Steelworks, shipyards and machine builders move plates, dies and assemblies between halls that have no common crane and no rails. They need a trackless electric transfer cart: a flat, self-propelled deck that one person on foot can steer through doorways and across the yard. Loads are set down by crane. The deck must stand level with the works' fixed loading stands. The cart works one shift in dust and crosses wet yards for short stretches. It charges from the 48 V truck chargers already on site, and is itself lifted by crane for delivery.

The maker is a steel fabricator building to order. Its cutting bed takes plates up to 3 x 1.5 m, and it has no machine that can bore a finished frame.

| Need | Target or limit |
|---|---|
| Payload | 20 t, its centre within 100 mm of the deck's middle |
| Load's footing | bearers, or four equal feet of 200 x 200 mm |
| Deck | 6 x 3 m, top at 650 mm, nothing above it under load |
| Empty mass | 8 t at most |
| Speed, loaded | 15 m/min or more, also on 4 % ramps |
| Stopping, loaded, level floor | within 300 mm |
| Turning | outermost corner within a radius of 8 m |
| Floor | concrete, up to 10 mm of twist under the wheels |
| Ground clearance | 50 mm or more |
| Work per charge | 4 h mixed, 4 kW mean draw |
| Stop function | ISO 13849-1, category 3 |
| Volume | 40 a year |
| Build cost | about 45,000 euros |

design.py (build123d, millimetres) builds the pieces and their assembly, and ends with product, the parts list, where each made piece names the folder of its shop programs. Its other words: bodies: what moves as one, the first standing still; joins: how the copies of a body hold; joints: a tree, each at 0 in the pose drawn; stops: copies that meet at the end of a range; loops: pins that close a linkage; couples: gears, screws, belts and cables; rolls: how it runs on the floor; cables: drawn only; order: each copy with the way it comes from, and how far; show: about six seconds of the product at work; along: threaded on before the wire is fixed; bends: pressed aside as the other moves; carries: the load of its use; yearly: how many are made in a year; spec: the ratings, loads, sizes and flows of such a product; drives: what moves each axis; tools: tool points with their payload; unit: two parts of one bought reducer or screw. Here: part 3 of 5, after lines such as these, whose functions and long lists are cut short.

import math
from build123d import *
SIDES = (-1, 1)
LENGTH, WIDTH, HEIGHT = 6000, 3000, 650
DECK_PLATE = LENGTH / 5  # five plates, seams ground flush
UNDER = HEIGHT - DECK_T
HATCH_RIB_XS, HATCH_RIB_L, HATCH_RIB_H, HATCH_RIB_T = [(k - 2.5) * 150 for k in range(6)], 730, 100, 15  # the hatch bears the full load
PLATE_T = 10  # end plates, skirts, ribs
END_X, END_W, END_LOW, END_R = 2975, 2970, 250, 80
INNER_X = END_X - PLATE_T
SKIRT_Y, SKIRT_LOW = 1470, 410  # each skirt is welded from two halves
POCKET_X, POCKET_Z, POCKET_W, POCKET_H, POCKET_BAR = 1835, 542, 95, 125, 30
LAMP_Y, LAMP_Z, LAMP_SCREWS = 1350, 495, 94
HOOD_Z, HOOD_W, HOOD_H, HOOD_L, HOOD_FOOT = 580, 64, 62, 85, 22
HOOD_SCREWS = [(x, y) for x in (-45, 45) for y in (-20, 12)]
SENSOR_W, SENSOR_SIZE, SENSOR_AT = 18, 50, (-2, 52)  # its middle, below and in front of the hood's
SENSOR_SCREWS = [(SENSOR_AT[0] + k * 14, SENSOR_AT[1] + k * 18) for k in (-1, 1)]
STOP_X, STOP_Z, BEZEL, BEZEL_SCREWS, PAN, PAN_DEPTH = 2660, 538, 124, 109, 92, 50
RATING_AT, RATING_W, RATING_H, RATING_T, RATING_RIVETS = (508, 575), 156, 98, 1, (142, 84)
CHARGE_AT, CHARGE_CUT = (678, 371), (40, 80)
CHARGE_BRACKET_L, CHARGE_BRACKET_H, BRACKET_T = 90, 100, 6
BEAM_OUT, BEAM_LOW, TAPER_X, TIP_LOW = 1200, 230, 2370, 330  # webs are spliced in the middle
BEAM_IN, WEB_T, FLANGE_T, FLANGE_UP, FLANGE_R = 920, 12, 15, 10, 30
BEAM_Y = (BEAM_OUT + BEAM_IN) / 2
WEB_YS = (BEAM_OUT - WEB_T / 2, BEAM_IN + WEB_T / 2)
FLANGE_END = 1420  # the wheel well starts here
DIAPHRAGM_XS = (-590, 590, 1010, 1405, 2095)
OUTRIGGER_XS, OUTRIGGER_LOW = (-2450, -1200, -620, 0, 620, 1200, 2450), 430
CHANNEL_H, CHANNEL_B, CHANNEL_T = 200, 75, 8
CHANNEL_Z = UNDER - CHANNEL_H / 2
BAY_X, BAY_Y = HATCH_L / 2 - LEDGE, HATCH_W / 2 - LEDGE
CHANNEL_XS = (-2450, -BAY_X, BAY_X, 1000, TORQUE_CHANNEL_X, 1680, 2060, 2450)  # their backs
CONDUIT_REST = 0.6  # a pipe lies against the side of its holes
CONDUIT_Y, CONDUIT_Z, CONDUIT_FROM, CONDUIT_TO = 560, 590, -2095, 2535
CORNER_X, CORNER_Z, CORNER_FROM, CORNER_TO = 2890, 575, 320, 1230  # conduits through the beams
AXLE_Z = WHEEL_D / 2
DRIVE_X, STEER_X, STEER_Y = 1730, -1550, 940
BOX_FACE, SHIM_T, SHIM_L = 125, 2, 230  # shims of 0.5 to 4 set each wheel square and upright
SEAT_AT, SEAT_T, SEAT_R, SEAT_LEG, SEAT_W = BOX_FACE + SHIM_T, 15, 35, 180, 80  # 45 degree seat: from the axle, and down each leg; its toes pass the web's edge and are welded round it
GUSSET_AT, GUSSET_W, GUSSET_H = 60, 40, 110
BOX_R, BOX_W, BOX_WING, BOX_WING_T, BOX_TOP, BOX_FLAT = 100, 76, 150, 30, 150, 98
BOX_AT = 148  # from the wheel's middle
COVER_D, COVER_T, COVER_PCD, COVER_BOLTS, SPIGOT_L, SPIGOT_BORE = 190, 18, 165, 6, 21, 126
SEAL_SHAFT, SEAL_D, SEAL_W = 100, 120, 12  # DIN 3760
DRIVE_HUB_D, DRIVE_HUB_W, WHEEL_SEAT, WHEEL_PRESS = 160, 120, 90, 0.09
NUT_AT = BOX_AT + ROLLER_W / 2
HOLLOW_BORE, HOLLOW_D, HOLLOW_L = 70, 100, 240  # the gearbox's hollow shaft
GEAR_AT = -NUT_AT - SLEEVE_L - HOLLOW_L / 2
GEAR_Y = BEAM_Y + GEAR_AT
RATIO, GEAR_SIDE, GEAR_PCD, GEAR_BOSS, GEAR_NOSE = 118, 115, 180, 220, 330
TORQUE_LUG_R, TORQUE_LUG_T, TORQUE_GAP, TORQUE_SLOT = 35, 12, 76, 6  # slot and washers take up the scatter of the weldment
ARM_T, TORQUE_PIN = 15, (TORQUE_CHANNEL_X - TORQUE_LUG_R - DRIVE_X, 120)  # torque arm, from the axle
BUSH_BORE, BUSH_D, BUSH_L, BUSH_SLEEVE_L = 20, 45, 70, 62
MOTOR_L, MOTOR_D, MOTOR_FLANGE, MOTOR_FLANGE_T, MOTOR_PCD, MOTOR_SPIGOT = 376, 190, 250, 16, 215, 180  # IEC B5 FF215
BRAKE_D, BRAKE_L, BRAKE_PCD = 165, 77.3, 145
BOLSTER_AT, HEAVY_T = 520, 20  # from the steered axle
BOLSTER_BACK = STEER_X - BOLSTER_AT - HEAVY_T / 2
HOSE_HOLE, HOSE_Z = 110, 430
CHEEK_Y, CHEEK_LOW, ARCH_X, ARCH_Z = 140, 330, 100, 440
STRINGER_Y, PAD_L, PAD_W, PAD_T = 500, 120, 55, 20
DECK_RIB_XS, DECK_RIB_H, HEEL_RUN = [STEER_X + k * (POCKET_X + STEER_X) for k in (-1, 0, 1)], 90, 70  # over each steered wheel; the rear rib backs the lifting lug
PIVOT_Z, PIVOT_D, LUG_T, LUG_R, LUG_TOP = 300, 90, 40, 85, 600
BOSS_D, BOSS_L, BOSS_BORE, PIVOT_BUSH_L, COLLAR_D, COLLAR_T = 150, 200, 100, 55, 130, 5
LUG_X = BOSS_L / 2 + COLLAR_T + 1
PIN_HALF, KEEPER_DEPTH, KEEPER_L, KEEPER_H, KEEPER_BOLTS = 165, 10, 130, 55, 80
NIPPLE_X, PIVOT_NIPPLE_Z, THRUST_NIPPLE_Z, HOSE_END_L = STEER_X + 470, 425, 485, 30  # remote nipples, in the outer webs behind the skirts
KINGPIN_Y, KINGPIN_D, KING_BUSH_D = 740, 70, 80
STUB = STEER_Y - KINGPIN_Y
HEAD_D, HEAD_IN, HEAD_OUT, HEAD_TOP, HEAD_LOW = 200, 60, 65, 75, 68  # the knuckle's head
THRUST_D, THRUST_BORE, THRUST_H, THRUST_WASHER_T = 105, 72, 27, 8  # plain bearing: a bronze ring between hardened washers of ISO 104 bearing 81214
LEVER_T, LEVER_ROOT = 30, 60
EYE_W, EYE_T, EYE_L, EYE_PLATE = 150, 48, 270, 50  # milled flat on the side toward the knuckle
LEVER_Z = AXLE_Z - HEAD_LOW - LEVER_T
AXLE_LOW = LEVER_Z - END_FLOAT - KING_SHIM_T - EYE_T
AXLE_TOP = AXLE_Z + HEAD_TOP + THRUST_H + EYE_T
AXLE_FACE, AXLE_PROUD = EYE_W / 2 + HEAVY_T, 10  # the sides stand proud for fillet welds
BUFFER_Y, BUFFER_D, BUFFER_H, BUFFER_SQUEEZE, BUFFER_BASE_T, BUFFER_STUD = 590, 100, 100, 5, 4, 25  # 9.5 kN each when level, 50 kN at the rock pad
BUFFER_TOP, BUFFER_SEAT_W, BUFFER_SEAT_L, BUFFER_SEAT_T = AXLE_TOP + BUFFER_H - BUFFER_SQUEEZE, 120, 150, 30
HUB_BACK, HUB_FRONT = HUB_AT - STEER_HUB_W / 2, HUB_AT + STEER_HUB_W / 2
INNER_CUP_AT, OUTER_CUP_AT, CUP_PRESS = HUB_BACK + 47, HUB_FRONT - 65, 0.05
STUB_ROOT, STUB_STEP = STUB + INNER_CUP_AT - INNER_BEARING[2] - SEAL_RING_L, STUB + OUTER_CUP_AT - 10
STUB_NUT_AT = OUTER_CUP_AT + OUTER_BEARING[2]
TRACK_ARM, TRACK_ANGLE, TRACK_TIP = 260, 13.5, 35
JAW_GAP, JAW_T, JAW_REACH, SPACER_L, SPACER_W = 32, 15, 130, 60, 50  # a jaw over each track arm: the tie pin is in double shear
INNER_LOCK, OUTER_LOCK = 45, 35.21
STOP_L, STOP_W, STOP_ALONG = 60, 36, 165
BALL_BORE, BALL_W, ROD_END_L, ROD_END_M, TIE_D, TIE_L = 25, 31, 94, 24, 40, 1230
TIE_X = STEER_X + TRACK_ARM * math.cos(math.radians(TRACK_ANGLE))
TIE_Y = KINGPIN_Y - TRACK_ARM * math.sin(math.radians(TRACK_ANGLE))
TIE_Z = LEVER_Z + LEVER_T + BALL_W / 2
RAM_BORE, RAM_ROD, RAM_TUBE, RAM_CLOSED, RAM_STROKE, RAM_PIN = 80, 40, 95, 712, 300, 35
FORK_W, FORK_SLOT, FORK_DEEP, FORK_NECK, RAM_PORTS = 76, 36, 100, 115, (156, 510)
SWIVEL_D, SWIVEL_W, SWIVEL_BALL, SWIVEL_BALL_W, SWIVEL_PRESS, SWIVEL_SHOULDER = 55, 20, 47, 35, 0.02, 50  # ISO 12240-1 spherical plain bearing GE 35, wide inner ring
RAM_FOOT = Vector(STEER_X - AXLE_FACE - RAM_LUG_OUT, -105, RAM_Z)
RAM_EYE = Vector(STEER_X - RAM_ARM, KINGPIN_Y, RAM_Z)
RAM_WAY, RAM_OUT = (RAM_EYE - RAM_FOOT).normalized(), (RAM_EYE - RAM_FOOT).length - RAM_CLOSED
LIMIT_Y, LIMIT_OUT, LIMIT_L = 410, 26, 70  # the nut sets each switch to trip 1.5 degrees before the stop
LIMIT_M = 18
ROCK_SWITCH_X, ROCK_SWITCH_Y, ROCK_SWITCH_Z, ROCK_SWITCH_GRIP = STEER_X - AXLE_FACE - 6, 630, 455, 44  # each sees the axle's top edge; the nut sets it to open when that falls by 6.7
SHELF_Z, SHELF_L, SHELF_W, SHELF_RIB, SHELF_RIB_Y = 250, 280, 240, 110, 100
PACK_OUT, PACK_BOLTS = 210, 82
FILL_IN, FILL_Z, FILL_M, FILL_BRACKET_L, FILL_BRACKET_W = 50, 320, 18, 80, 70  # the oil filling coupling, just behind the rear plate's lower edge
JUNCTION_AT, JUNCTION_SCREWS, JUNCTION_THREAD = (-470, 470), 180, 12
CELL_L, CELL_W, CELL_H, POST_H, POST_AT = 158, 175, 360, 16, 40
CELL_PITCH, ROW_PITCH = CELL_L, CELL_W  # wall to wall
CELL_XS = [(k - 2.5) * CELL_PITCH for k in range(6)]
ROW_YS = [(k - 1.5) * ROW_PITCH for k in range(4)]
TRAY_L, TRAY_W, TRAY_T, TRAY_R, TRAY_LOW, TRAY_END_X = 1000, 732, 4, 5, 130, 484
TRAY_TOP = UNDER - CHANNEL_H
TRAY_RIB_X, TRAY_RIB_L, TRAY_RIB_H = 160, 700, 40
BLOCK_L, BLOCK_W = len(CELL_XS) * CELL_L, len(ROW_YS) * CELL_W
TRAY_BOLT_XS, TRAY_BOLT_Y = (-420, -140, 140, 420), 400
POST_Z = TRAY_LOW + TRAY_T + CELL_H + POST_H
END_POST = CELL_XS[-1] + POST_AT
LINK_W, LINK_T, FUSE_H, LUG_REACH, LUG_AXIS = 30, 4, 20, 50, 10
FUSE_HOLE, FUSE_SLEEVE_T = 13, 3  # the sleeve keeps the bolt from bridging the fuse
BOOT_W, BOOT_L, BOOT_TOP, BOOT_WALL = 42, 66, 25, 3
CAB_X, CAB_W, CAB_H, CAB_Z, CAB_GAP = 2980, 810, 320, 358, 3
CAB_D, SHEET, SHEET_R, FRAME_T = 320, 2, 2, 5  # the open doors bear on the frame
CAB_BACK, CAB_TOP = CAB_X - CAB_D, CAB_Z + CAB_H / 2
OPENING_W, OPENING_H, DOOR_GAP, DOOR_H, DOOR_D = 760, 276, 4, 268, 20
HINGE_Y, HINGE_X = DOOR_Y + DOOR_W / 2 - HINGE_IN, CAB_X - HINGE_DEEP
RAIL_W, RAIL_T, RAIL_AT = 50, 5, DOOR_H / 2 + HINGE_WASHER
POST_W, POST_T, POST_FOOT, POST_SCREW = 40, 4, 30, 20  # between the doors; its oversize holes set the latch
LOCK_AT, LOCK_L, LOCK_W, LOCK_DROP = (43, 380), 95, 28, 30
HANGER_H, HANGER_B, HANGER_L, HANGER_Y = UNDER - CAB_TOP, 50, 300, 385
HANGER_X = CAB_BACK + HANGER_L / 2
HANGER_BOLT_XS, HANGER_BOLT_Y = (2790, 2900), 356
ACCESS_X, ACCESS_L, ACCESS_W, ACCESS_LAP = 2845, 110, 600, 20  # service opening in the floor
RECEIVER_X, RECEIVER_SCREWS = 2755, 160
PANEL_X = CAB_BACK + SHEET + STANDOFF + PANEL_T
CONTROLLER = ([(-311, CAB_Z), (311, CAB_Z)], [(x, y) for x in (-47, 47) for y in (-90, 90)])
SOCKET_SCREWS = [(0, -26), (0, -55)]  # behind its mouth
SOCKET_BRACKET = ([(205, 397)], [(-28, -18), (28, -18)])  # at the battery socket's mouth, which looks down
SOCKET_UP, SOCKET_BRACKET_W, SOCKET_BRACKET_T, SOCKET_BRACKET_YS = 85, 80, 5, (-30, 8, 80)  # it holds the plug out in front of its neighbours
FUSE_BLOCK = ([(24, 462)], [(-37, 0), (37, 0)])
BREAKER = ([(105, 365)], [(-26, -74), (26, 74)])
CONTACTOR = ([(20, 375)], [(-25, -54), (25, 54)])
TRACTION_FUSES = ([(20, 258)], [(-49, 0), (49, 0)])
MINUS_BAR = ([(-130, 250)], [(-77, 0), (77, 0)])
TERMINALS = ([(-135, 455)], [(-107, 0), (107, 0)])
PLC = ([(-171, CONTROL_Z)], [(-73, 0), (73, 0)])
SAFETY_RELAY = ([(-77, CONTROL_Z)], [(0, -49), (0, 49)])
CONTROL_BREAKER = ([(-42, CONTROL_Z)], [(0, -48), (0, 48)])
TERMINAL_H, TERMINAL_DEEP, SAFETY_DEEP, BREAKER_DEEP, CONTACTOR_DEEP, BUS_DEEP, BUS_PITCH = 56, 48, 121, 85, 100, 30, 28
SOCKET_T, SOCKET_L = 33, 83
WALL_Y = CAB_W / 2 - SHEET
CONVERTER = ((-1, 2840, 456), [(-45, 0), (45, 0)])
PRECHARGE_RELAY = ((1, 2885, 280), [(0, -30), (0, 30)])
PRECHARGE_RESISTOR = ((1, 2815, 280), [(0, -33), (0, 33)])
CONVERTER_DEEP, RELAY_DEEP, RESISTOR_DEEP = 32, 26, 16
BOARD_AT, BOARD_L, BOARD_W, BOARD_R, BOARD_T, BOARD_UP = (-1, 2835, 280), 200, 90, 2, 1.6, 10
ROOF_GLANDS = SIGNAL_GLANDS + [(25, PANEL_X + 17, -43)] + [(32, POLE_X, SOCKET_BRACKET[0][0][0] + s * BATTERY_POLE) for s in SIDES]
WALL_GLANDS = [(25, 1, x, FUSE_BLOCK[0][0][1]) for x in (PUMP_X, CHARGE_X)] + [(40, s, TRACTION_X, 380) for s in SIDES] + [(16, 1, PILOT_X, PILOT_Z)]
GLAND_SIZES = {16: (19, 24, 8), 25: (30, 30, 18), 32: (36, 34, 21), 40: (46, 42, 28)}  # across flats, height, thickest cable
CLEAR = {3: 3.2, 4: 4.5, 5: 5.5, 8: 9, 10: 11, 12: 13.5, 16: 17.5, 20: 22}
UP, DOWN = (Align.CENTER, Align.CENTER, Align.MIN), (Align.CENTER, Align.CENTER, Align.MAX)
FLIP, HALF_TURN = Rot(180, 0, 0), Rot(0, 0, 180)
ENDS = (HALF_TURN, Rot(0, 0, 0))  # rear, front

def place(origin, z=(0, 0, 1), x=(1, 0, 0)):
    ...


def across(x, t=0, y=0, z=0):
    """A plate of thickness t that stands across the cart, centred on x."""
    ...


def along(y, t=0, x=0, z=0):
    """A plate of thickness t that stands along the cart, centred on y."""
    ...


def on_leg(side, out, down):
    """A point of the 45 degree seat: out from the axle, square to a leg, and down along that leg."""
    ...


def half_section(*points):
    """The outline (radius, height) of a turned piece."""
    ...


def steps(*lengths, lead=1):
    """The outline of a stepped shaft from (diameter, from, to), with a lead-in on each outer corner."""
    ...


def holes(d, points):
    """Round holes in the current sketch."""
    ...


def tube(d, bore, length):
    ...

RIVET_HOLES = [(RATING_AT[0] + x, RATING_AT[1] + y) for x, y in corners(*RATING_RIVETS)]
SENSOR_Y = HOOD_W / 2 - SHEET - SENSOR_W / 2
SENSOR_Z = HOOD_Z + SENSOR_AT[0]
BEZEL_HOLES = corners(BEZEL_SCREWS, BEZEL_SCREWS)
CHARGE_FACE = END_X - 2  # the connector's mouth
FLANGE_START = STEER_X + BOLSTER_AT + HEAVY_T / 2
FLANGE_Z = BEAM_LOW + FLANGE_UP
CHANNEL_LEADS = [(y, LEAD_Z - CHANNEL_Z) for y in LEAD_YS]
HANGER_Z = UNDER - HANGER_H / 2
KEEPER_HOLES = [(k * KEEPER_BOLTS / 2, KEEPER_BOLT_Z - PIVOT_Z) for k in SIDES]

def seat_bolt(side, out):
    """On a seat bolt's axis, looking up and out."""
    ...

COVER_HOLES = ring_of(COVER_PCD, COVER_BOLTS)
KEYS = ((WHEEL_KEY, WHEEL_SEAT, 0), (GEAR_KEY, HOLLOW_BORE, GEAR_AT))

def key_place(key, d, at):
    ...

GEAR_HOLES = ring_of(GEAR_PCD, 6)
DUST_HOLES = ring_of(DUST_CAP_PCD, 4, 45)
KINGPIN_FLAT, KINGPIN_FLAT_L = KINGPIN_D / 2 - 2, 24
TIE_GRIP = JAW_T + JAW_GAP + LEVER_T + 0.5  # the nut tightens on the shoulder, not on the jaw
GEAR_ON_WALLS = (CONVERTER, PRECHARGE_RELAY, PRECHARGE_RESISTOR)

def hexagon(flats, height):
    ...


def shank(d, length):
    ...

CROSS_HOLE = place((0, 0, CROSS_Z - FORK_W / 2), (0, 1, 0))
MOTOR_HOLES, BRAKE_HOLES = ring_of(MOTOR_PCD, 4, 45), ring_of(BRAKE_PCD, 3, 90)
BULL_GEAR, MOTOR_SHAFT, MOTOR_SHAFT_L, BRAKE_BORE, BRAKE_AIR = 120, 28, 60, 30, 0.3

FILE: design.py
def make_brake_disc():
    """Drawn with the brake released."""
    with BuildPart() as disc:
        with Locations((0, 0, 11 + BRAKE_AIR)):
            Cylinder(65, 11 - 2 * BRAKE_AIR, align=UP)
            Cylinder(24, 30, align=UP)
            Box(BRAKE_BORE / 2 + 3.3, 8, 30, align=(Align.MIN, Align.CENTER, Align.MIN), mode=Mode.SUBTRACT)
        Hole(BRAKE_BORE / 2)
    return disc.part


# ================================================================ bought: steering
def fork(x, way):
    """A cylinder's fork, its pin along z."""
    with BuildPart() as end:
        with BuildSketch():
            with Locations((x, 0)):
                Circle(RAM_PIN)
            with Locations((x + way * FORK_NECK / 2, 0)):
                Rectangle(FORK_NECK, 1.6 * RAM_PIN)
            holes(RAM_PIN, [(x, 0)])
        extrude(amount=FORK_W / 2, both=True)
        with Locations((x, 0, 0)):
            Box(2 * FORK_DEEP, 3 * RAM_PIN, FORK_SLOT, mode=Mode.SUBTRACT)
        with Locations(Pos(x, 0, FORK_W / 2) * CROSS_HOLE):
            Hole(8 / 2)
    return end.part


PORT_TOP, PORT_THREAD, PORT_PITCH, OIL_WAY = RAM_TUBE / 2 + 10, 21, 1.814, 8  # G1/2
PISTON_FROM, PISTON_L = FORK_NECK + 36, 64


def make_cylinder_barrel():
    front = RAM_CLOSED - FORK_NECK - 12
    with BuildPart() as barrel:
        with Locations(Plane.YZ.offset(FORK_NECK)):
            Cylinder(RAM_TUBE / 2, front - FORK_NECK, align=UP)
        chamfer(barrel.edges().filter_by(GeomType.CIRCLE), 2)
        with Locations(*[(x, 0, PORT_TOP) for x in RAM_PORTS]):
            Cylinder(PORT_THREAD / 2 + 4, 20, align=DOWN)
            Hole(PORT_THREAD / 2, 12)
            Hole(OIL_WAY / 2, PORT_TOP)
        with Locations(Plane.YZ.offset(PISTON_FROM)):
            Cylinder(RAM_BORE / 2, RAM_STROKE + PISTON_L, align=UP, mode=Mode.SUBTRACT)
            Cylinder(RAM_ROD / 2 + 0.05, RAM_CLOSED, align=UP, mode=Mode.SUBTRACT)
        add(fork(0, 1))
    return barrel.part


def make_cylinder_rod():
    with BuildPart() as rod:
        with Locations(Plane.YZ.offset(PISTON_FROM)):
            Cylinder(RAM_BORE / 2 - 0.05, PISTON_L, align=UP)
            Cylinder(RAM_ROD / 2, RAM_CLOSED - FORK_NECK - PISTON_FROM + 2, align=UP)
        add(fork(RAM_CLOSED, -1))
    return rod.part


ELBOW_Z, ELBOW_OUT = 18, 34


def make_hose_elbow():
    """The hose leaves along y."""
    with BuildPart() as elbow:
        add(hexagon(27, 7))
        revolve(shank(PORT_THREAD, 10), Axis.Z)
        Cylinder(11, ELBOW_Z + 11, align=UP)
        with Locations(place((0, 0, ELBOW_Z), (0, 1, 0))):
            Cylinder(9.5, ELBOW_OUT, align=UP)
            Cylinder(OIL_WAY / 2, ELBOW_OUT, align=UP, mode=Mode.SUBTRACT)
        with Locations((0, 0, ELBOW_Z)):
            Cylinder(OIL_WAY / 2, 40, align=DOWN, mode=Mode.SUBTRACT)
    return elbow.part


def make_swivel_ring():
    with BuildPart() as ring:
        revolve(steps((SWIVEL_D, -SWIVEL_W / 2, SWIVEL_W / 2)), Axis.Z)
        Sphere(SWIVEL_BALL / 2 + 0.03, mode=Mode.SUBTRACT)
    return ring.part


def make_swivel_ball():
    with BuildPart() as ball:
        Sphere(SWIVEL_BALL / 2)
        Box(SWIVEL_D, SWIVEL_D, SWIVEL_BALL_W, mode=Mode.INTERSECT)
        Cylinder(20, SWIVEL_BALL_W)
        Hole(RAM_PIN / 2)
    return ball.part


BALL_D = 42.86


def make_rod_end():
    """The ball's bore runs along z, the stud along y."""
    with BuildPart() as body:
        Cylinder(30, 22)
        fillet(body.edges().filter_by(GeomType.CIRCLE), 3)
        with Locations(place((0, 26, 0), (0, 1, 0))):
            Cylinder(ROD_END_M / 2, ROD_END_L - 26, align=UP)
        Sphere(BALL_D / 2 + 0.03, mode=Mode.SUBTRACT)
    return body.part


def make_rod_end_ball():
    with BuildPart() as ball:
        Sphere(BALL_D / 2)
        Box(BALL_D, BALL_D, BALL_W, mode=Mode.INTERSECT)
        Hole(BALL_BORE / 2)
    return ball.part


def make_limit_switch():
    """M18 proximity switch; it senses at z = 0."""
    with BuildPart() as switch:
        revolve(steps((10, -LIMIT_L, 8 - LIMIT_L), (LIMIT_M, 8 - LIMIT_L, 0)), Axis.Z)
    return switch.part


PACK_AXIS, PACK_PORT_Z, PACK_PORT_Y, PACK_COIL_X, PACK_COIL_Z = 95, 180, 45, 70, 255
PACK_FILL_Y, PACK_FILL_Z, PACK_LEVEL_X, PACK_LEVEL_Z = 85, 145, -170, 205


def make_power_pack():
    """Motor along +x, tank along -x, on a manifold that stands on z = 0 and carries the check and steering valves."""
    with BuildPart() as pack:
        Box(100, 130, 160, align=UP)
        with Locations(place((50, 0, PACK_AXIS), (1, 0, 0), (0, 1, 0))):
            Cylinder(65, 220, align=UP)
        with Locations(place((-50, 0, PACK_AXIS), (-1, 0, 0), (0, 1, 0))):
            Cylinder(87, 300, align=UP)
        fillet([e for e in pack.edges().filter_by(GeomType.CIRCLE) if abs(e.center().X) > 200], 15)
        with Locations((-270, 0, PACK_AXIS)):  # filler
            Cylinder(22, 115, align=UP)
        with Locations((PACK_LEVEL_X, 0, PACK_LEVEL_Z)):  # level switch
            Cylinder(14, 30, align=DOWN)
        with Locations(place((0, PACK_FILL_Y, PACK_FILL_Z), (0, 1, 0))):  # filling port, ahead of the return filter
            Cylinder(9, 25, align=DOWN)
        with Locations((190, 0, PACK_AXIS)):  # motor contactor
            Box(70, 50, 115, align=UP)
        with Locations((0, 0, 160)):
            Box(76, 50, 85, align=UP)
        with Locations(Location((0, 0, 222), (0, 90, 0))):
            Cylinder(20, 210)
        with Locations(*[(k * PACK_COIL_X, 0, PACK_COIL_Z) for k in SIDES]):
            Box(28, 28, 30, align=DOWN)
        with Locations(*[place((k * 18, -PACK_PORT_Y, PACK_PORT_Z), (0, 1, 0)) for k in SIDES]):
            Cylinder(10, 25, align=UP)
        with Locations(FLIP), Locations(*[(0, k * PACK_BOLTS / 2) for k in SIDES]):
            Hole(10 / 2, 20)
    return pack.part


FILL_TAIL = 30


def make_filling_coupling():  # ISO 7241 A, size 10, with a bulkhead thread
    with BuildPart() as coupling:
        add(hexagon(24, 22))
        revolve(shank(FILL_M, FILL_TAIL), Axis.Z)
        revolve(steps((17.3, 0, 30), (15, 30, 34), (17.3, 34, 45), lead=0.5), Axis.Z)
        Cylinder(OIL_WAY / 2, FILL_TAIL, align=DOWN, mode=Mode.SUBTRACT)
    return coupling.part


# ================================================================ bought: electrics
def make_cell():
    with BuildPart() as cell:
        with BuildSketch():
            RectangleRounded(CELL_L, CELL_W, 6)
        extrude(amount=CELL_H)
        with Locations((0, 0, CELL_H)):
            Cylinder(15, 18, align=UP)  # relief valve
        with Locations(*[(k * POST_AT, 0, CELL_H + POST_H) for k in SIDES]):
            Cylinder(14, POST_H, align=DOWN)
            Hole(10 / 2, 20)
    return cell.part


def make_battery_fuse():
    with BuildPart() as fuse:
        Box(34, 34, FUSE_H, align=UP)
        Hole(FUSE_HOLE / 2)
    return fuse.part


def make_fuse_sleeve():
    with BuildPart() as sleeve:
        revolve(steps((FUSE_HOLE - 0.2, -FUSE_H, 0), (22, 0, FUSE_SLEEVE_T), lead=0.3), Axis.Z)
        Hole(10.3 / 2)
    return sleeve.part


def make_cable_lug(hole):
    with BuildPart() as lug:
        with BuildSketch():
            with Locations((5, 0)):
                RectangleRounded(36, 28, 6)
            holes(hole, [(0, 0)])
        extrude(amount=LINK_T)
        with Locations(place((20, 0, LUG_AXIS), (1, 0, 0), (0, 1, 0))):
            Cylinder(LUG_AXIS - 0.2, LUG_REACH - 20, align=UP)
    return lug.part


def make_terminal_boot(skirt):
    """Covers lug, bolt and post, and snaps over the lug's barrel."""
    barrel = LUG_AXIS - 0.2
    with BuildPart() as boot:
        with Locations(((BOOT_L - BOOT_W) / 2, 0, 1 - skirt)):
            Box(BOOT_L, BOOT_W, BOOT_TOP + skirt, align=UP)
            fillet(boot.edges().group_by(Axis.Z)[-1], BOOT_WALL)
            Box(BOOT_L - 2 * BOOT_WALL, BOOT_W - 2 * BOOT_WALL, BOOT_TOP + skirt - BOOT_WALL, align=UP, mode=Mode.SUBTRACT)
        with BuildSketch(Plane.YZ), Locations((0, LUG_AXIS)):
            Circle(barrel)
            Rectangle(2 * barrel - 1.6, LUG_AXIS + skirt, align=(Align.CENTER, Align.MAX))
        extrude(amount=BOOT_L, mode=Mode.SUBTRACT)
    return boot.part


FOOT_T = 6


def footed(w, h, depth, screws):
    """A housing on a foot plate that reaches out to its screws."""
    with BuildPart() as unit:
        with BuildSketch():
            RectangleRounded(max(w, *(2 * abs(x) + 12 for x, _ in screws)), max(h, *(2 * abs(y) + 12 for _, y in screws)), 3)
            holes(CLEAR[5], screws)
        extrude(amount=FOOT_T)
        with BuildSketch():
            RectangleRounded(w, h, 3)
        extrude(amount=depth)
    return unit.part


BAR_TOP, BAR_YS = 78, (-50, -14, 22, 58)


def make_motor_controller():
    with BuildPart() as unit:
        add(footed(114, 160, 62, CONTROLLER[1]))
        with Locations(*[(0, y, BAR_TOP) for y in BAR_YS]):  # B-, B+, motor, logic plug
            Box(30, 22, 20, align=DOWN)
    return unit.part


def make_main_breaker():
    with BuildPart() as unit:
        add(footed(78, 130, BREAKER_DEEP, BREAKER[1]))
        Box(60, 60, BREAKER_DEEP + 8, align=UP)
        with Locations((0, 8, 0)):
            Box(16, 12, BREAKER_DEEP + 28, align=UP)
    return unit.part


def make_main_contactor():
    with BuildPart() as unit:
        add(footed(76, 90, CONTACTOR_DEEP - 15, CONTACTOR[1]))
        with GridLocations(34, 40, 2, 2):
            Cylinder(8, CONTACTOR_DEEP, align=UP)
    return unit.part


def make_converter():
    with BuildPart() as unit:
        add(footed(74, 70, CONVERTER_DEEP, CONVERTER[1]))
        with Locations((0, 0, CONVERTER_DEEP)), GridLocations(9, 0, 7, 1):
            Box(5, 70, 8, align=DOWN, mode=Mode.SUBTRACT)
    return unit.part


def make_terminal_block():
    with BuildPart() as unit:
        add(footed(198, TERMINAL_H, TERMINAL_DEEP, TERMINALS[1]))
        with Locations((0, 0, TERMINAL_DEEP)), GridLocations(6, 40, 32, 2):
            Box(4, 10, 5, align=DOWN, mode=Mode.SUBTRACT)
    return unit.part


def make_plc():
    with BuildPart() as unit:
        add(footed(130, 90, 45, PLC[1]))
        Box(124, 54, 75, align=UP)
    return unit.part


def make_safety_relay():
    return footed(22.5, 87, SAFETY_DEEP, SAFETY_RELAY[1])


def make_control_breaker():
    with BuildPart() as unit:
        add(footed(36, 80, 50, CONTROL_BREAKER[1]))
        Box(36, 45, 68, align=UP)
        Box(30, 8, 78, align=UP)
    return unit.part


def make_fuse_block():
    with BuildPart() as unit:
        add(footed(60, 36, 45, FUSE_BLOCK[1]))
        with Locations((0, 0, 45)):
            Box(3, 36, 8, align=DOWN, mode=Mode.SUBTRACT)
    return unit.part


def make_traction_fuse_block():
    with BuildPart() as unit:
        add(footed(84, 50, BUS_DEEP, TRACTION_FUSES[1]))
        with Locations((0, 0, BUS_DEEP)), GridLocations(32, 0, 2, 1):
            Box(3, 50, 8, align=DOWN, mode=Mode.SUBTRACT)
    return unit.part


def make_minus_bar():
    with BuildPart() as unit:
        add(footed(5 * BUS_PITCH, 30, BUS_DEEP - 10, MINUS_BAR[1]))
        with GridLocations(BUS_PITCH, 0, 5, 1):
            Cylinder(8, BUS_DEEP, align=UP)
    return unit.part


def make_precharge_relay():
    return footed(30, 44, RELAY_DEEP, PRECHARGE_RELAY[1])


def make_precharge_resistor():
    return footed(29, 50, RESISTOR_DEEP, PRECHARGE_RESISTOR[1])


def make_power_socket(pole):
    """It lies on z = 0, with its mouth at y = 0."""
    with BuildPart() as socket:
        Box(4 * pole, SOCKET_L, SOCKET_T, align=(Align.CENTER, Align.MAX, Align.MIN))
        fillet(socket.edges().filter_by(Axis.Y), 3)
        with Locations(*[(k * pole, 0, SOCKET_T / 2) for k in SIDES]):
            Box(24, 36, 22, mode=Mode.SUBTRACT)
        with Locations(*SOCKET_SCREWS):
            Hole(CLEAR[5] / 2)
    return socket.part


def make_power_plug(pole):
    with BuildPart() as plug:
        with Locations((0, 0, SOCKET_T / 2)):
            Box(4 * pole, SOCKET_L, SOCKET_T - 2, align=(Align.CENTER, Align.MIN, Align.CENTER))
        fillet(plug.edges().filter_by(Axis.Y), 3)
        with Locations(*[(k * pole, 0, SOCKET_T / 2) for k in SIDES]):
            Box(24, 36, 22)
        with BuildSketch(Plane.XZ.offset(-SOCKET_L / 2)), Locations((0, SOCKET_T + 17)):  # handle
            RectangleRounded(110, 60, 16)
            RectangleRounded(90, 36, 8, mode=Mode.SUBTRACT)
        extrude(amount=9, both=True)
    return plug.part


def make_receiver():
    """Its aerial points along -y."""
    with BuildPart() as unit:
        add(footed(144, 76, 50, [(k * RECEIVER_SCREWS / 2, 0) for k in SIDES]))
        with Locations(place((-50, 0, 38), (0, -1, 0))):
            Cylinder(5, 170, align=UP)
    return unit.part


JUNCTION_H, JUNCTION_OUTLETS, JUNCTION_UPPER = 140, [(k - 4.5) * 16 for k in range(10)], 50


def make_junction_box():
    """With its glands: three above, ten below."""
    with BuildPart() as unit:
        add(footed(164, 110, 55, [(k * JUNCTION_SCREWS / 2, 0) for k in SIDES]))
        with Locations(place((0, 0, 30), (0, 1, 0))):
            Cylinder(12, JUNCTION_H / 2, align=UP)
        with Locations(*[place((s * JUNCTION_UPPER, 0, 30), (0, 1, 0)) for s in SIDES]):
            Cylinder(7, JUNCTION_H / 2, align=UP)
        with Locations(*[place((x, 0, 30), (0, -1, 0)) for x in JUNCTION_OUTLETS]):
            Cylinder(7, JUNCTION_H / 2, align=UP)
    return unit.part


def make_gland(d):
    flats, height, cable = GLAND_SIZES[d]
    with BuildPart() as gland:
        add(hexagon(flats, 0.6 * height))
        revolve(shank(d, 9), Axis.Z)
        revolve(half_section((0, 0), (flats * 0.48, 0), (flats * 0.48, 0.8 * height), (cable / 2 + 2, height), (0, height)), Axis.Z)
        Hole(cable / 2)
    return gland.part


LAMP_BASE = 8


def make_lamp_base():
    with BuildPart() as base:
        with BuildSketch():
            RectangleRounded(56, 86, 20)
            SlotOverall(LAMP_SCREWS + 16, 22, rotation=90)
            holes(CLEAR[4], [(0, k * LAMP_SCREWS / 2) for k in SIDES])
        extrude(amount=LAMP_BASE)
    return base.part


def make_lamp_lens():
    with BuildPart() as lens:
        for z, w, h, r in ((0, 54, 84, 20), (28, 52, 82, 20), (46, 34, 58, 12)):
            with BuildSketch(Plane.XY.offset(LAMP_BASE + z)):
                RectangleRounded(w, h, r)
        loft(ruled=True)
    return lens.part


def make_obstacle_sensor():
    """In the hood's frame; sender and receiver look along z."""
    with BuildPart() as sensor:
        with Locations((SENSOR_Y, *SENSOR_AT)):
            Box(SENSOR_W, SENSOR_SIZE, SENSOR_SIZE)
            with Locations(*[(0, k * 11, SENSOR_SIZE / 2) for k in SIDES]):
                Cylinder(7.5, 3)
        with Locations(Plane.YZ.offset(HOOD_W / 2 - SHEET)), Locations(*SENSOR_SCREWS):
            Hole(4 / 2, SENSOR_W)
    return sensor.part


# Panel fittings: the panel's face is z = 0
BARREL_D, BARREL_L, BLOCK_DEEP, SELECTOR_DEEP, STOP_BOX_DEEP = 22, 14, 47, 66, 75


def bezel(d, height, barrel=BARREL_L):
    with BuildPart() as body:
        Cylinder(d / 2, height, align=UP)
        fillet(body.edges().sort_by(Axis.Z)[-1], 1.2)
        revolve(shank(BARREL_D, barrel), Axis.Z)
    return body.part


def make_stop_collar():
    return bezel(29.5, 11)

def make_mushroom(d, rise):
    with BuildPart() as head:
        with Locations((0, 0, rise)):
            Cylinder(d / 2, 18, align=DOWN)
        fillet(head.edges().sort_by(Axis.Z)[-1], 9)
        with Locations((0, 0, 11)):
            Cylinder(d / 4, rise - 20, align=UP)
    return head.part


def make_contact_block(deep):
    """With the collar that screws onto a fitting's barrel."""
    with BuildPart() as block:
        with Locations((0, 0, -SHEET)):
            Cylinder(14.5, 14, align=DOWN)
        with Locations((0, 0, -deep)):
            Box(29, 38, deep - 16, align=UP)
        Hole(BARREL_D / 2, BARREL_L + 1)
    return block.part


def make_stop_contact_box():
    """Sealed, with its cable gland; it screws onto the stop button's barrel."""
    with BuildPart() as box:
        with BuildSketch(Plane.XY.offset(-SHEET)):
            RectangleRounded(48, 48, 6)
        extrude(amount=-55)
        with Locations((0, 0, -STOP_BOX_DEEP)):
            add(hexagon(19, 20))
        Hole(BARREL_D / 2, BARREL_L + 1)
    return box.part


def make_key_switch():
    with BuildPart() as switch:
        add(bezel(30, 9))
        Cylinder(9, 16, align=UP)
        with Locations(Location((0, 0, 28), (90, 30, 0))):
            Cylinder(13, 2.5)  # the key's bow
    return switch.part


def make_selector():
    with BuildPart() as switch:
        add(bezel(30, 9))
        Cylinder(11.5, 13, align=UP)
        Box(7, 28, 25, rotation=(0, 0, 45), align=UP)
    return switch.part


def make_buzzer():
    with BuildPart() as buzzer:
        add(bezel(30, 8, 42))
        with Locations((0, 0, 8)):
            Cylinder(19, 18, align=UP)
        fillet(buzzer.edges().sort_by(Axis.Z)[-1], 6)
    return buzzer.part


def make_pendant_socket():
    with BuildPart() as socket:
        add(bezel(38, 5, 26))
        Cylinder(15, 20, align=UP)
        with Locations((0, 0, 20)):
            Hole(11, 10)
    return socket.part


def make_gauge():
    with BuildPart() as gauge:
        revolve(half_section((0, -45), (26, -45), (26, 0), (29.5, 0), (29.5, 4), (27, 7), (23, 7), (22, 3), (0, 3)), Axis.Z)
    return gauge.part


def make_gauge_ring():
    return tube(62, 52, 10)


LOCK_FACE, TONGUE_AT = 9, DOOR_D + SHEET + POST_T + 0.5


def make_lock_body():
    with BuildPart() as body:
        with BuildSketch(), Locations((0, -LOCK_DROP)):
            SlotOverall(LOCK_L, LOCK_W, rotation=90)
        extrude(amount=LOCK_FACE)
        fillet(body.edges().group_by(Axis.Z)[-1], 2)
        revolve(shank(BARREL_D, TONGUE_AT), Axis.Z)
        with Locations((0, -62, LOCK_FACE)):  # key barrel
            Cylinder(7, 2, align=UP)
        Hole(5.05)
    return body.part


def make_lock_handle():
    with BuildPart() as handle:
        with BuildSketch(Plane.XY.offset(LOCK_FACE)), Locations((0, -20)):
            SlotOverall(58, 16, rotation=90)
        extrude(amount=7)
        with Locations((0, 0, LOCK_FACE)):
            Cylinder(5, LOCK_FACE + TONGUE_AT, align=DOWN)
        with Locations((0, 0, -TONGUE_AT)):
            Box(7, 7, 4, align=DOWN)
    return handle.part


def make_lock_tongue():
    with BuildPart() as tongue:
        with BuildSketch(Plane.XY.offset(-TONGUE_AT)):
            with Locations((-15, 0)):
                SlotOverall(50, 20)
            Rectangle(7, 7, mode=Mode.SUBTRACT)
        extrude(amount=-4)
        bearing_face = tongue.faces().sort_by(Axis.Z)[-1]
        chamfer(bearing_face.outer_wire().edges(), 4.5, 2, reference=bearing_face)  # ramps that draw the door in
    return tongue.part


# ================================================================ where each copy stands
def spots(frames, points, z=0):
    return [frame * Pos(x, y, z) for frame in frames for x, y in points]


def lifted(frames, z, flip=False):
    return [frame * Pos(0, 0, z) * (FLIP if flip else Pos()) for frame in frames]


def both_ends(*frames):
    return [end * frame for end in ENDS for frame in frames]


def axle_frame(x, y):
    """On a wheel's axis: z looks outward, y up."""
    side = math.copysign(1, y)
    return place((x, y, AXLE_Z), (0, side, 0), (-side, 0, 0))


def upright(origin, out, up):
    """A gusset with its two legs along out and up."""
    return place(origin, Vector(out).cross(Vector(up)), out)


def seat_gusset(y, out, leg):
    (x, z), (nx, nz) = on_leg(leg, SEAT_AT + SEAT_T, GUSSET_AT), on_leg(leg, 1, 0)
    return upright((DRIVE_X + x, y + out * WEB_T / 2, AXLE_Z + z), (0, out, 0), (nx, 0, nz))


def on_panel(unit):
    return [across(PANEL_X, 0, *at) for at in unit[0]]


def on_wall(side, x, z):
    return place((x, side * WALL_Y, z), (0, -side, 0))


def on_web(z):
    """On the outside of both steer webs, at a remote nipple."""
    return [place((NIPPLE_X, s * BEAM_OUT, z), (0, s, 0)) for s in SIDES]


def on_door(*places):
    return [across(CAB_X, 0, *at) for at in places]


def glands(size):
    roof = [Pos(x, y, CAB_TOP) for d, x, y in ROOF_GLANDS if d == size]
    return roof + [place((x, s * CAB_W / 2, z), (0, s, 0)) for d, s, x, z in WALL_GLANDS if d == size]


OUTER_FACE = across(END_X)
CHANNELS = [ENDS[x > 0] * across(abs(x), z=CHANNEL_Z) for x in CHANNEL_XS]
LONG_CONDUITS = [across(CONDUIT_FROM, 0, s * CONDUIT_Y, CONDUIT_Z + CONDUIT_REST) for s in SIDES]
CORNER_CONDUITS = both_ends(*[place((CORNER_X, s * CORNER_FROM, CORNER_Z + CONDUIT_REST), (0, s, 0)) for s in SIDES])
LAMPS = both_ends(*[across(END_X, 0, s * LAMP_Y, LAMP_Z) for s in SIDES])
HOODS = both_ends(across(END_X, z=HOOD_Z))
RECESSES = both_ends(place((STOP_X, SKIRT_Y, STOP_Z), (0, 1, 0), (-1, 0, 0)))  # the one on the right side
SIDE_STOPS = lifted(RECESSES, SHEET - PAN_DEPTH)
CHARGE_SOCKET = place((CHARGE_FACE, CHARGE_AT[0] + SOCKET_T / 2, CHARGE_AT[1]), (0, -1, 0), (0, 0, -1))
RECEIVER = along(-HANGER_Y, 0, RECEIVER_X, HANGER_Z)
JUNCTION = place((BOLSTER_BACK, *JUNCTION_AT), (-1, 0, 0), (0, -1, 0))
PACK = place((BOLSTER_BACK - PACK_OUT, 0, SHELF_Z), x=(0, 1, 0))
FILL = Pos(FILL_IN - INNER_X, 0, FILL_Z)

DRIVES = [axle_frame(DRIVE_X, s * BEAM_Y) for s in SIDES]
BOXES = [drive * Pos(0, 0, k * BOX_AT) for drive in DRIVES for k in SIDES]
BLIND_COVERS = lifted(DRIVES, BOX_AT + BOX_W / 2)
SEAL_COVERS = [cover_at for drive in DRIVES
               for cover_at in (drive * Pos(0, 0, -BOX_AT - BOX_W / 2) * FLIP, drive * Pos(0, 0, BOX_W / 2 - BOX_AT), drive * Pos(0, 0, BOX_AT - BOX_W / 2) * FLIP)]
GEARBOXES = [along(s * GEAR_Y, 0, DRIVE_X, AXLE_Z) for s in SIDES]
MOTORS = [gearbox * place((GEAR_NOSE, 0, 0), (1, 0, 0), (0, 0, -1)) for gearbox in GEARBOXES]
ARM_Y, TORQUE_X, TORQUE_Z = GEAR_Y + GEAR_SIDE + ARM_T / 2, DRIVE_X + TORQUE_PIN[0], AXLE_Z + TORQUE_PIN[1]
TORQUE_BUSHES = [place((TORQUE_X, s * ARM_Y, TORQUE_Z), (0, s, 0)) for s in SIDES]

STEER_ENDS = [Pos(STEER_X, 0, 0) * end for end in ENDS]  # half a turn about the steered axle's middle
PIVOT = across(STEER_X, z=PIVOT_Z)
KINGPINS = [end * Pos(0, KINGPIN_Y, 0) for end in STEER_ENDS]
EYES = [eye for pin in KINGPINS for eye in (pin * Pos(0, 0, AXLE_LOW + EYE_T) * Rot(0, 180, 0), pin * Pos(0, 0, AXLE_TOP - EYE_T))]
BUFFERS = [end * Pos(0, BUFFER_Y, BUFFER_TOP) for end in STEER_ENDS]
KNUCKLES = [axle_frame(STEER_X, s * KINGPIN_Y) for s in SIDES]
HUBS = lifted(KNUCKLES, STUB)
BALLS = [Pos(TIE_X, -TIE_Y, TIE_Z), Pos(TIE_X, TIE_Y, TIE_Z) * HALF_TURN]
ARMS = [Pos(STEER_X, s * KINGPIN_Y, LEVER_Z) * Rot(0, 0, -s * TRACK_ANGLE) for s in SIDES]
TIE_PINS = lifted(BALLS, JAW_GAP + JAW_T - BALL_W / 2)
TIE = place((TIE_X, 0, TIE_Z), (0, 1, 0))
STOP_ANGLE = TRACK_ANGLE + INNER_LOCK - math.degrees(math.asin((LEVER_ROOT - TRACK_TIP) / TRACK_ARM))  # of the arm's edge at full lock
RAM = place(RAM_FOOT, x=RAM_WAY)
CLEVISES = [place(at + Vector(0, 0, FORK_W / 2), x=RAM_WAY) for at in (RAM_FOOT, RAM_EYE)]
LIMITS = [across(STEER_X + AXLE_FACE, 0, s * LIMIT_Y, TIE_Z) for s in SIDES]
ROCK_SWITCHES = [across(ROCK_SWITCH_X, 0, s * ROCK_SWITCH_Y, ROCK_SWITCH_Z) for s in SIDES]

POSTS = [(x + k * POST_AT, y) for y in ROW_YS for x in CELL_XS for k in SIDES]
MINUS_POST, PLUS_POST = Pos(END_POST, ROW_YS[0], POST_Z) * Rot(0, 0, 90), Pos(END_POST, ROW_YS[-1], POST_Z)
TRAY_BOLTS = [(x, s * TRAY_BOLT_Y) for x in TRAY_BOLT_XS for s in SIDES]

CABINET, PANEL = across(CAB_BACK, z=CAB_Z), across(PANEL_X, z=CAB_Z)
ROOF_BOLTS = spots([FLIP], [(x, s * HANGER_BOLT_Y) for x in HANGER_BOLT_XS for s in SIDES], SHEET - CAB_TOP)
FLOOR_COVER = Pos(ACCESS_X, 0, CAB_Z - CAB_H / 2) * FLIP
RAIL_FACES = [Pos(0, 0, CAB_Z) * turn * Pos(0, 0, -RAIL_AT) for turn in (Pos(), FLIP)]
HINGES = spots(RAIL_FACES, [(HINGE_X, s * HINGE_Y) for s in SIDES])
BATTERY_PLUG = on_panel(SOCKET_BRACKET)[0] * Pos(0, 0, SOCKET_UP) * HALF_TURN
BOARD = on_wall(*BOARD_AT) * Pos(0, 0, BOARD_UP)
WALL_SCREWS = [screw for at, screws in GEAR_ON_WALLS for screw in spots([on_wall(*at)], screws)]

PLACES = {
    # deck and outside
    "Middle deck plate": [Pos(0, 0, UNDER)],
    "Deck plate": [Pos(k * DECK_PLATE, 0, UNDER) for k in (-2, -1, 1, 2)],
    "Hatch": [Pos(0, 0, UNDER)],
    "Hatch rib": [across(x, HATCH_RIB_T, z=UNDER) for x in HATCH_RIB_XS],
    "Eye bolt": [Pos(0, 0, HEIGHT)],
    "Front plate": [across(INNER_X)],
    "Rear plate": [HALF_TURN * across(INNER_X)],
    "Skirt": both_ends(along(PLATE_T - SKIRT_Y)),
    "Stop skirt": both_ends(along(SKIRT_Y)),
    "Pocket doubler": both_ends(*[along(s * (SKIRT_Y - 1.5 * PLATE_T), PLATE_T, POCKET_X, POCKET_Z) for s in SIDES]),
    "Lifting lug": both_ends(*[across(k * POCKET_X, POCKET_BAR, BEAM_OUT) for k in SIDES]),
    "Lamp base": LAMPS,
    "Lamp lens": LAMPS,
    "Lamp screw": spots(LAMPS, [(0, k * LAMP_SCREWS / 2) for k in SIDES], LAMP_BASE),
    "Sensor grommet": both_ends(across(INNER_X, 0, SENSOR_Y, SENSOR_Z)),
    "Sensor hood": HOODS,
    "Hood screw": spots(HOODS, HOOD_SCREWS, SHEET),
    "Obstacle sensor": HOODS,
    "Sensor screw": spots([hood * across(HOOD_W / 2) for hood in HOODS], SENSOR_SCREWS),
    "Stop bezel": RECESSES,
    "Stop pan": lifted(RECESSES, -PAN_DEPTH, True),
    "Bezel screw": spots(RECESSES, BEZEL_HOLES, SHEET),
    "Side stop collar": SIDE_STOPS,
    "Side stop button": SIDE_STOPS,
    "Stop contact box": SIDE_STOPS,
    "Rating plate": [across(END_X, 0, *RATING_AT)],
    "Rivet": spots([OUTER_FACE], RIVET_HOLES, RATING_T),
    "Charge bracket": [along(CHARGE_AT[0] + SOCKET_T / 2 + BRACKET_T, 0, INNER_X, CHARGE_AT[1])],
    "Charging socket": [CHARGE_SOCKET],
    # frame
    "Drive web": [along(s * y, WEB_T) for s in SIDES for y in WEB_YS],
    "Steer web": [HALF_TURN * along(-s * WEB_YS[0], WEB_T) for s in SIDES],
    "Tail web": [HALF_TURN * along(-s * WEB_YS[1], WEB_T) for s in SIDES],
    "Inner web": [along(s * WEB_YS[1], WEB_T, FLANGE_START / 2, (UNDER + BEAM_LOW) / 2) for s in SIDES],
    "Beam flange": [Pos((FLANGE_START + FLANGE_END) / 2, s * BEAM_Y, FLANGE_Z) for s in SIDES],
    "Tail flange": both_ends(*[Pos(TAPER_X, s * BEAM_Y, FLANGE_Z) for s in SIDES]),
    "Diaphragm": [across(x, PLATE_T, s * BEAM_Y, UNDER) for s in SIDES for x in DIAPHRAGM_XS],
    "Outrigger": [across(x, PLATE_T, s * (SKIRT_Y - PLATE_T + BEAM_OUT) / 2, UNDER) for s in SIDES for x in OUTRIGGER_XS],
    "Cross channel": CHANNELS,
    "Grommet": spots([CHANNELS[0], *CHANNELS[2:]], CHANNEL_LEADS),
    "Hose grommet": [across(BOLSTER_BACK, z=HOSE_Z)],
    "Bolster grommet": [across(BOLSTER_BACK, 0, s * ROCK_SWITCH_Y, ROCK_SWITCH_Z) for s in SIDES],
    "Battery stringer": both_ends(along(-BAY_Y, z=CHANNEL_Z)),
    "Steer stringer": [end * along(STRINGER_Y, z=CHANNEL_Z) for end in STEER_ENDS],
    "Rock pad": [Pos(STEER_X, s * (STRINGER_Y - CHANNEL_B / 2), UNDER - CHANNEL_H - PAD_T) for s in SIDES],
    "Deck rib": [Pos(x, 0, 0) * end * across(0, HEAVY_T) for end in ENDS for x in DECK_RIB_XS],
    "Buffer seat": BUFFERS,
    "Buffer base": BUFFERS,
    "Rock buffer": BUFFERS,
    "Front bolster": [across(STEER_X + BOLSTER_AT, HEAVY_T)],
    "Rear bolster": [across(BOLSTER_BACK)],
    "Pivot cheek": [along(s * (CHEEK_Y + HEAVY_T / 2), HEAVY_T, STEER_X) for s in SIDES],
    "Pivot lug": [end * across(LUG_X, z=PIVOT_Z) for end in STEER_ENDS],
    "Left hanger": [place((HANGER_X, -HANGER_Y, HANGER_Z), (0, 1, 0))],
    "Right hanger": [along(HANGER_Y, 0, HANGER_X, HANGER_Z)],
    "Long conduit": LONG_CONDUITS,
    "Corner conduit": CORNER_CONDUITS,
    "Conduit bush": lifted(LONG_CONDUITS + CORNER_CONDUITS, 0, True) + lifted(LONG_CONDUITS, CONDUIT_TO - CONDUIT_FROM) + lifted(CORNER_CONDUITS, CORNER_TO - CORNER_FROM),
    "Wheel seat": [along(s * (BEAM_Y + k * BOX_AT), 0, DRIVE_X, AXLE_Z) for s in SIDES for k in SIDES],
    "Seat gusset": [seat_gusset(s * y, s * out, leg) for s in SIDES for y, out in zip(WEB_YS, (1, -1)) for leg in SIDES],
    "Torque lug": [along(s * ARM_Y + k * (TORQUE_GAP + TORQUE_LUG_T) / 2, TORQUE_LUG_T, TORQUE_X, TORQUE_Z) for s in SIDES for k in SIDES],
    "Pack shelf": [Pos(BOLSTER_BACK, 0, SHELF_Z - PLATE_T)],
    "Shelf gusset": [upright((BOLSTER_BACK, s * SHELF_RIB_Y, SHELF_Z), (-1, 0, 0), (0, 0, 1)) for s in SIDES],
    "Filling bracket": [FILL],
    "Rock bracket": [Pos(ROCK_SWITCH_X - ROCK_SWITCH_GRIP + PLATE_T / 2, 0, 0) * end * across(0, PLATE_T, STRINGER_Y, ROCK_SWITCH_Z) for end in ENDS],
    "Filling coupling": [FILL * FLIP],
    "Filling coupling nut": lifted([FILL], BRACKET_T),
    # wheels and drive
    "Tyre band": DRIVES + HUBS,
    "Tyre tread": DRIVES + HUBS,
    "Drive wheel": DRIVES,
    "Drive shaft": DRIVES,
    "Wheel key": [drive * key_place(*KEYS[0]) for drive in DRIVES],
    "Gearbox key": [drive * key_place(*KEYS[1]) for drive in DRIVES],
    "Outer sleeve": lifted(DRIVES, DRIVE_HUB_W / 2),
    "Inner sleeve": lifted(DRIVES, -NUT_AT, True),
    "Bearing box": BOXES,
    "Roller bearing outer ring": BOXES,
    "Roller bearing inner ring": BOXES,
    "Box nipple": [box * place((0, -BOX_FLAT, 0), (0, -1, 0)) for box in BOXES],
    "Blind cover": BLIND_COVERS,
    "Blind cover bolt": spots(BLIND_COVERS, COVER_HOLES, COVER_T),
    "Seal cover": SEAL_COVERS,
    "Seal cover bolt": spots(SEAL_COVERS, COVER_HOLES, COVER_T),
    "Shaft seal": lifted(SEAL_COVERS, SEAL_W + 0.5, True),
    "Shaft locknut": lifted(DRIVES, NUT_AT),
    "Seat shim": [box * seat_bolt(k, BOX_FACE) for box in BOXES for k in SIDES],
    "Seat bolt": [box * seat_bolt(k, BOX_FACE - BOX_WING_T) * FLIP for box in BOXES for k in SIDES],
    "Seat nut, thread lock": [box * seat_bolt(k, SEAT_AT + SEAT_T) for box in BOXES for k in SIDES],
    "Gearbox case": GEARBOXES,
    "Gearbox output": lifted(DRIVES, GEAR_AT),
    "Gearbox input": MOTORS,
    "End washer": lifted(DRIVES, GEAR_AT - HOLLOW_L / 2, True),
    "End bolt, thread lock": lifted(DRIVES, GEAR_AT - HOLLOW_L / 2 - HEAVY_T, True),
    "Torque arm": [along(s * ARM_Y, ARM_T, DRIVE_X, AXLE_Z) for s in SIDES],
    "Torque arm bolt, thread lock": spots(lifted(DRIVES, GEAR_AT + GEAR_SIDE), GEAR_HOLES, ARM_T),
    "Torque boss": TORQUE_BUSHES,
    "Torque bush": TORQUE_BUSHES,
    "Torque washer": lifted(TORQUE_BUSHES, BUSH_L / 2) + lifted(TORQUE_BUSHES, -BUSH_L / 2, True),
    "Torque bolt": lifted(TORQUE_BUSHES, -TORQUE_GAP / 2 - TORQUE_LUG_T, True),
    "Torque nut": lifted(TORQUE_BUSHES, TORQUE_GAP / 2 + TORQUE_LUG_T),
    "Motor stator": MOTORS,
    "Motor rotor": MOTORS,
    "Motor bolt": spots(MOTORS, MOTOR_HOLES, MOTOR_FLANGE_T),
    "Brake body": lifted(MOTORS, MOTOR_L),
    "Brake disc": lifted(MOTORS, MOTOR_L),
    "Brake screw": spots(MOTORS, BRAKE_HOLES, MOTOR_L + BRAKE_L),
    # steered axle
    "Axle side": [across(STEER_X + k * (EYE_W + HEAVY_T) / 2, HEAVY_T) for k in SIDES],
    "Axle cover": [Pos(STEER_X, 0, z) for z in (AXLE_LOW, AXLE_TOP - HEAVY_T)],
    "Kingpin eye": EYES,
    "Kingpin bush": EYES,
    "Dust cap": lifted(EYES, EYE_T),
    "Dust cap bolt, thread lock": spots(EYES, DUST_HOLES, EYE_T + BRACKET_T),
    "Kingpin nipple": lifted(EYES[::2], EYE_T + BRACKET_T),
    "Kingpin hose end": lifted(EYES[1::2], EYE_T + BRACKET_T),
    "Thrust nipple": on_web(THRUST_NIPPLE_Z),
    "Pivot boss": [PIVOT],
    "Pivot bush": lifted([PIVOT * FLIP, PIVOT], BOSS_L / 2),
    "Pivot pin": [PIVOT],
    "Pivot hose end": lifted([PIVOT * FLIP, PIVOT], PIN_HALF),
    "Pivot nipple": on_web(PIVOT_NIPPLE_Z),
    "Web hose end": lifted(on_web(PIVOT_NIPPLE_Z) + on_web(THRUST_NIPPLE_Z), -WEB_T, True),
    "Keeper plate": lifted([PIVOT], LUG_X + LUG_T),
    "Keeper bolt, thread lock": spots([PIVOT], KEEPER_HOLES, LUG_X + LUG_T + PLATE_T),
    "Steering stop": [Pos(STEER_X, s * KINGPIN_Y, AXLE_LOW + EYE_T) * Rot(0, 0, -s * STOP_ANGLE) * Pos(STOP_ALONG, -s * (LEVER_ROOT + STOP_W / 2), 0) for s in SIDES],
    "Cylinder lug": [Pos(STEER_X - AXLE_FACE, RAM_FOOT.Y, LEVER_Z)],
    "Limit switch": lifted(LIMITS, LIMIT_OUT),
    "Limit switch nut": LIMITS,
    "Switch grommet": lifted(LIMITS, -2 * AXLE_FACE),
    "Rock switch": ROCK_SWITCHES,
    "Rock switch nut": lifted(ROCK_SWITCHES, -ROCK_SWITCH_GRIP, True),
    "Knuckle": KNUCKLES,
    "Seal ring": lifted(KNUCKLES, STUB_ROOT),
    "Kingpin": lifted(KINGPINS, AXLE_Z),
    "Kingpin set screw, thread lock": lifted(KNUCKLES, -KINGPIN_FLAT - 25, True),
    "Thrust bearing race": lifted(KINGPINS, AXLE_Z + HEAD_TOP),
    "Thrust ring": lifted(KINGPINS, AXLE_Z + HEAD_TOP + THRUST_WASHER_T),
    "Thrust bearing washer": lifted(KINGPINS, AXLE_Z + HEAD_TOP + THRUST_H - THRUST_WASHER_T),
    "Thrust shroud": lifted(KINGPINS, AXLE_Z + HEAD_TOP),
    "Kingpin shim": lifted(KINGPINS, AXLE_LOW + EYE_T),
    "Track arm": ARMS[:1],
    "Steering arm": ARMS[1:],
    "Jaw spacer": spots(ARMS, [(TRACK_ARM - JAW_REACH + 10 + SPACER_L / 2, 0)], LEVER_T),
    "Arm jaw": spots(ARMS, [(TRACK_ARM, 0)], LEVER_T + JAW_GAP),
    "Steer wheel": HUBS,
    "Inner bearing cup": lifted(HUBS, INNER_CUP_AT, True),
    "Inner bearing cone": lifted(HUBS, INNER_CUP_AT, True),
    "Outer bearing cup": lifted(HUBS, OUTER_CUP_AT),
    "Outer bearing cone": lifted(HUBS, OUTER_CUP_AT),
    "Hub seal": lifted(HUBS, HUB_BACK),
    "Stub locknut": lifted(HUBS, STUB_NUT_AT),
    "Hub cap": lifted(HUBS, HUB_FRONT),
    "Hub cap bolt, thread lock": spots(HUBS, COVER_HOLES, HUB_FRONT + COVER_T),
    "Tie rod": [TIE],
    "Rod end": BALLS,
    "Rod end ball": BALLS,
    "Jam nut": lifted([TIE * FLIP, TIE], TIE_L / 2),
    "Tie pin": TIE_PINS,
    "Tie pin washer": lifted(TIE_PINS, -TIE_GRIP, True),
    "Tie pin nut": lifted(TIE_PINS, -TIE_GRIP - 3, True),
    "Cylinder barrel": [RAM],
    "Cylinder rod": [RAM * Pos(RAM_OUT, 0, 0)],
    "Spherical bearing ring": [Pos(RAM_FOOT), Pos(RAM_EYE)],
    "Spherical bearing ball": [Pos(RAM_FOOT), Pos(RAM_EYE)],
    "Hose elbow": spots([RAM], [(x, 0) for x in RAM_PORTS], PORT_TOP),
    "Clevis pin": CLEVISES,
    "Spring pin": [at * CROSS_HOLE for at in CLEVISES],
    "Power pack": [PACK],
    "Pack bolt, thread lock": spots([PACK * FLIP], [(0, k * PACK_BOLTS / 2) for k in SIDES], PLATE_T),
    "Junction box": [JUNCTION],
    "Junction screw": spots([JUNCTION], [(k * JUNCTION_SCREWS / 2, 0) for k in SIDES], FOOT_T),
    # battery
    "Battery tray": [Pos(0, 0, TRAY_LOW)],
    "Tray end": [across(k * TRAY_END_X, TRAY_T, z=TRAY_LOW + TRAY_T) for k in SIDES],
    "Tray rib": [across(k * TRAY_RIB_X, PLATE_T, z=TRAY_LOW) for k in SIDES],
    "Tray bolt": spots([FLIP], TRAY_BOLTS, TRAY_T - TRAY_TOP),
    "Tray nut": spots([Pos()], TRAY_BOLTS, TRAY_TOP + CHANNEL_T),
    "Battery cell": [Pos(x, y, TRAY_LOW + TRAY_T) * ENDS[row % 2] for row, y in enumerate(ROW_YS) for x in CELL_XS],
    "Side packer": both_ends(along(-BLOCK_W / 2, z=TRAY_LOW + TRAY_T)),
    "End packer": both_ends(across(BLOCK_L / 2, z=TRAY_LOW + TRAY_T)),
    "Cell link": [Pos(x + CELL_PITCH / 2, y, POST_Z) for y in ROW_YS for x in CELL_XS[:-1]],
    "Row link": [Pos(k * END_POST, y + ROW_PITCH / 2, POST_Z) * Rot(0, 0, 90) for k, y in zip((-1, 1, -1), ROW_YS)],
    "Battery fuse": [PLUS_POST],
    "Minus lug": [MINUS_POST],
    "Plus lug": lifted([PLUS_POST], FUSE_H),
    "Fuse sleeve": lifted([PLUS_POST], FUSE_H + LINK_T),
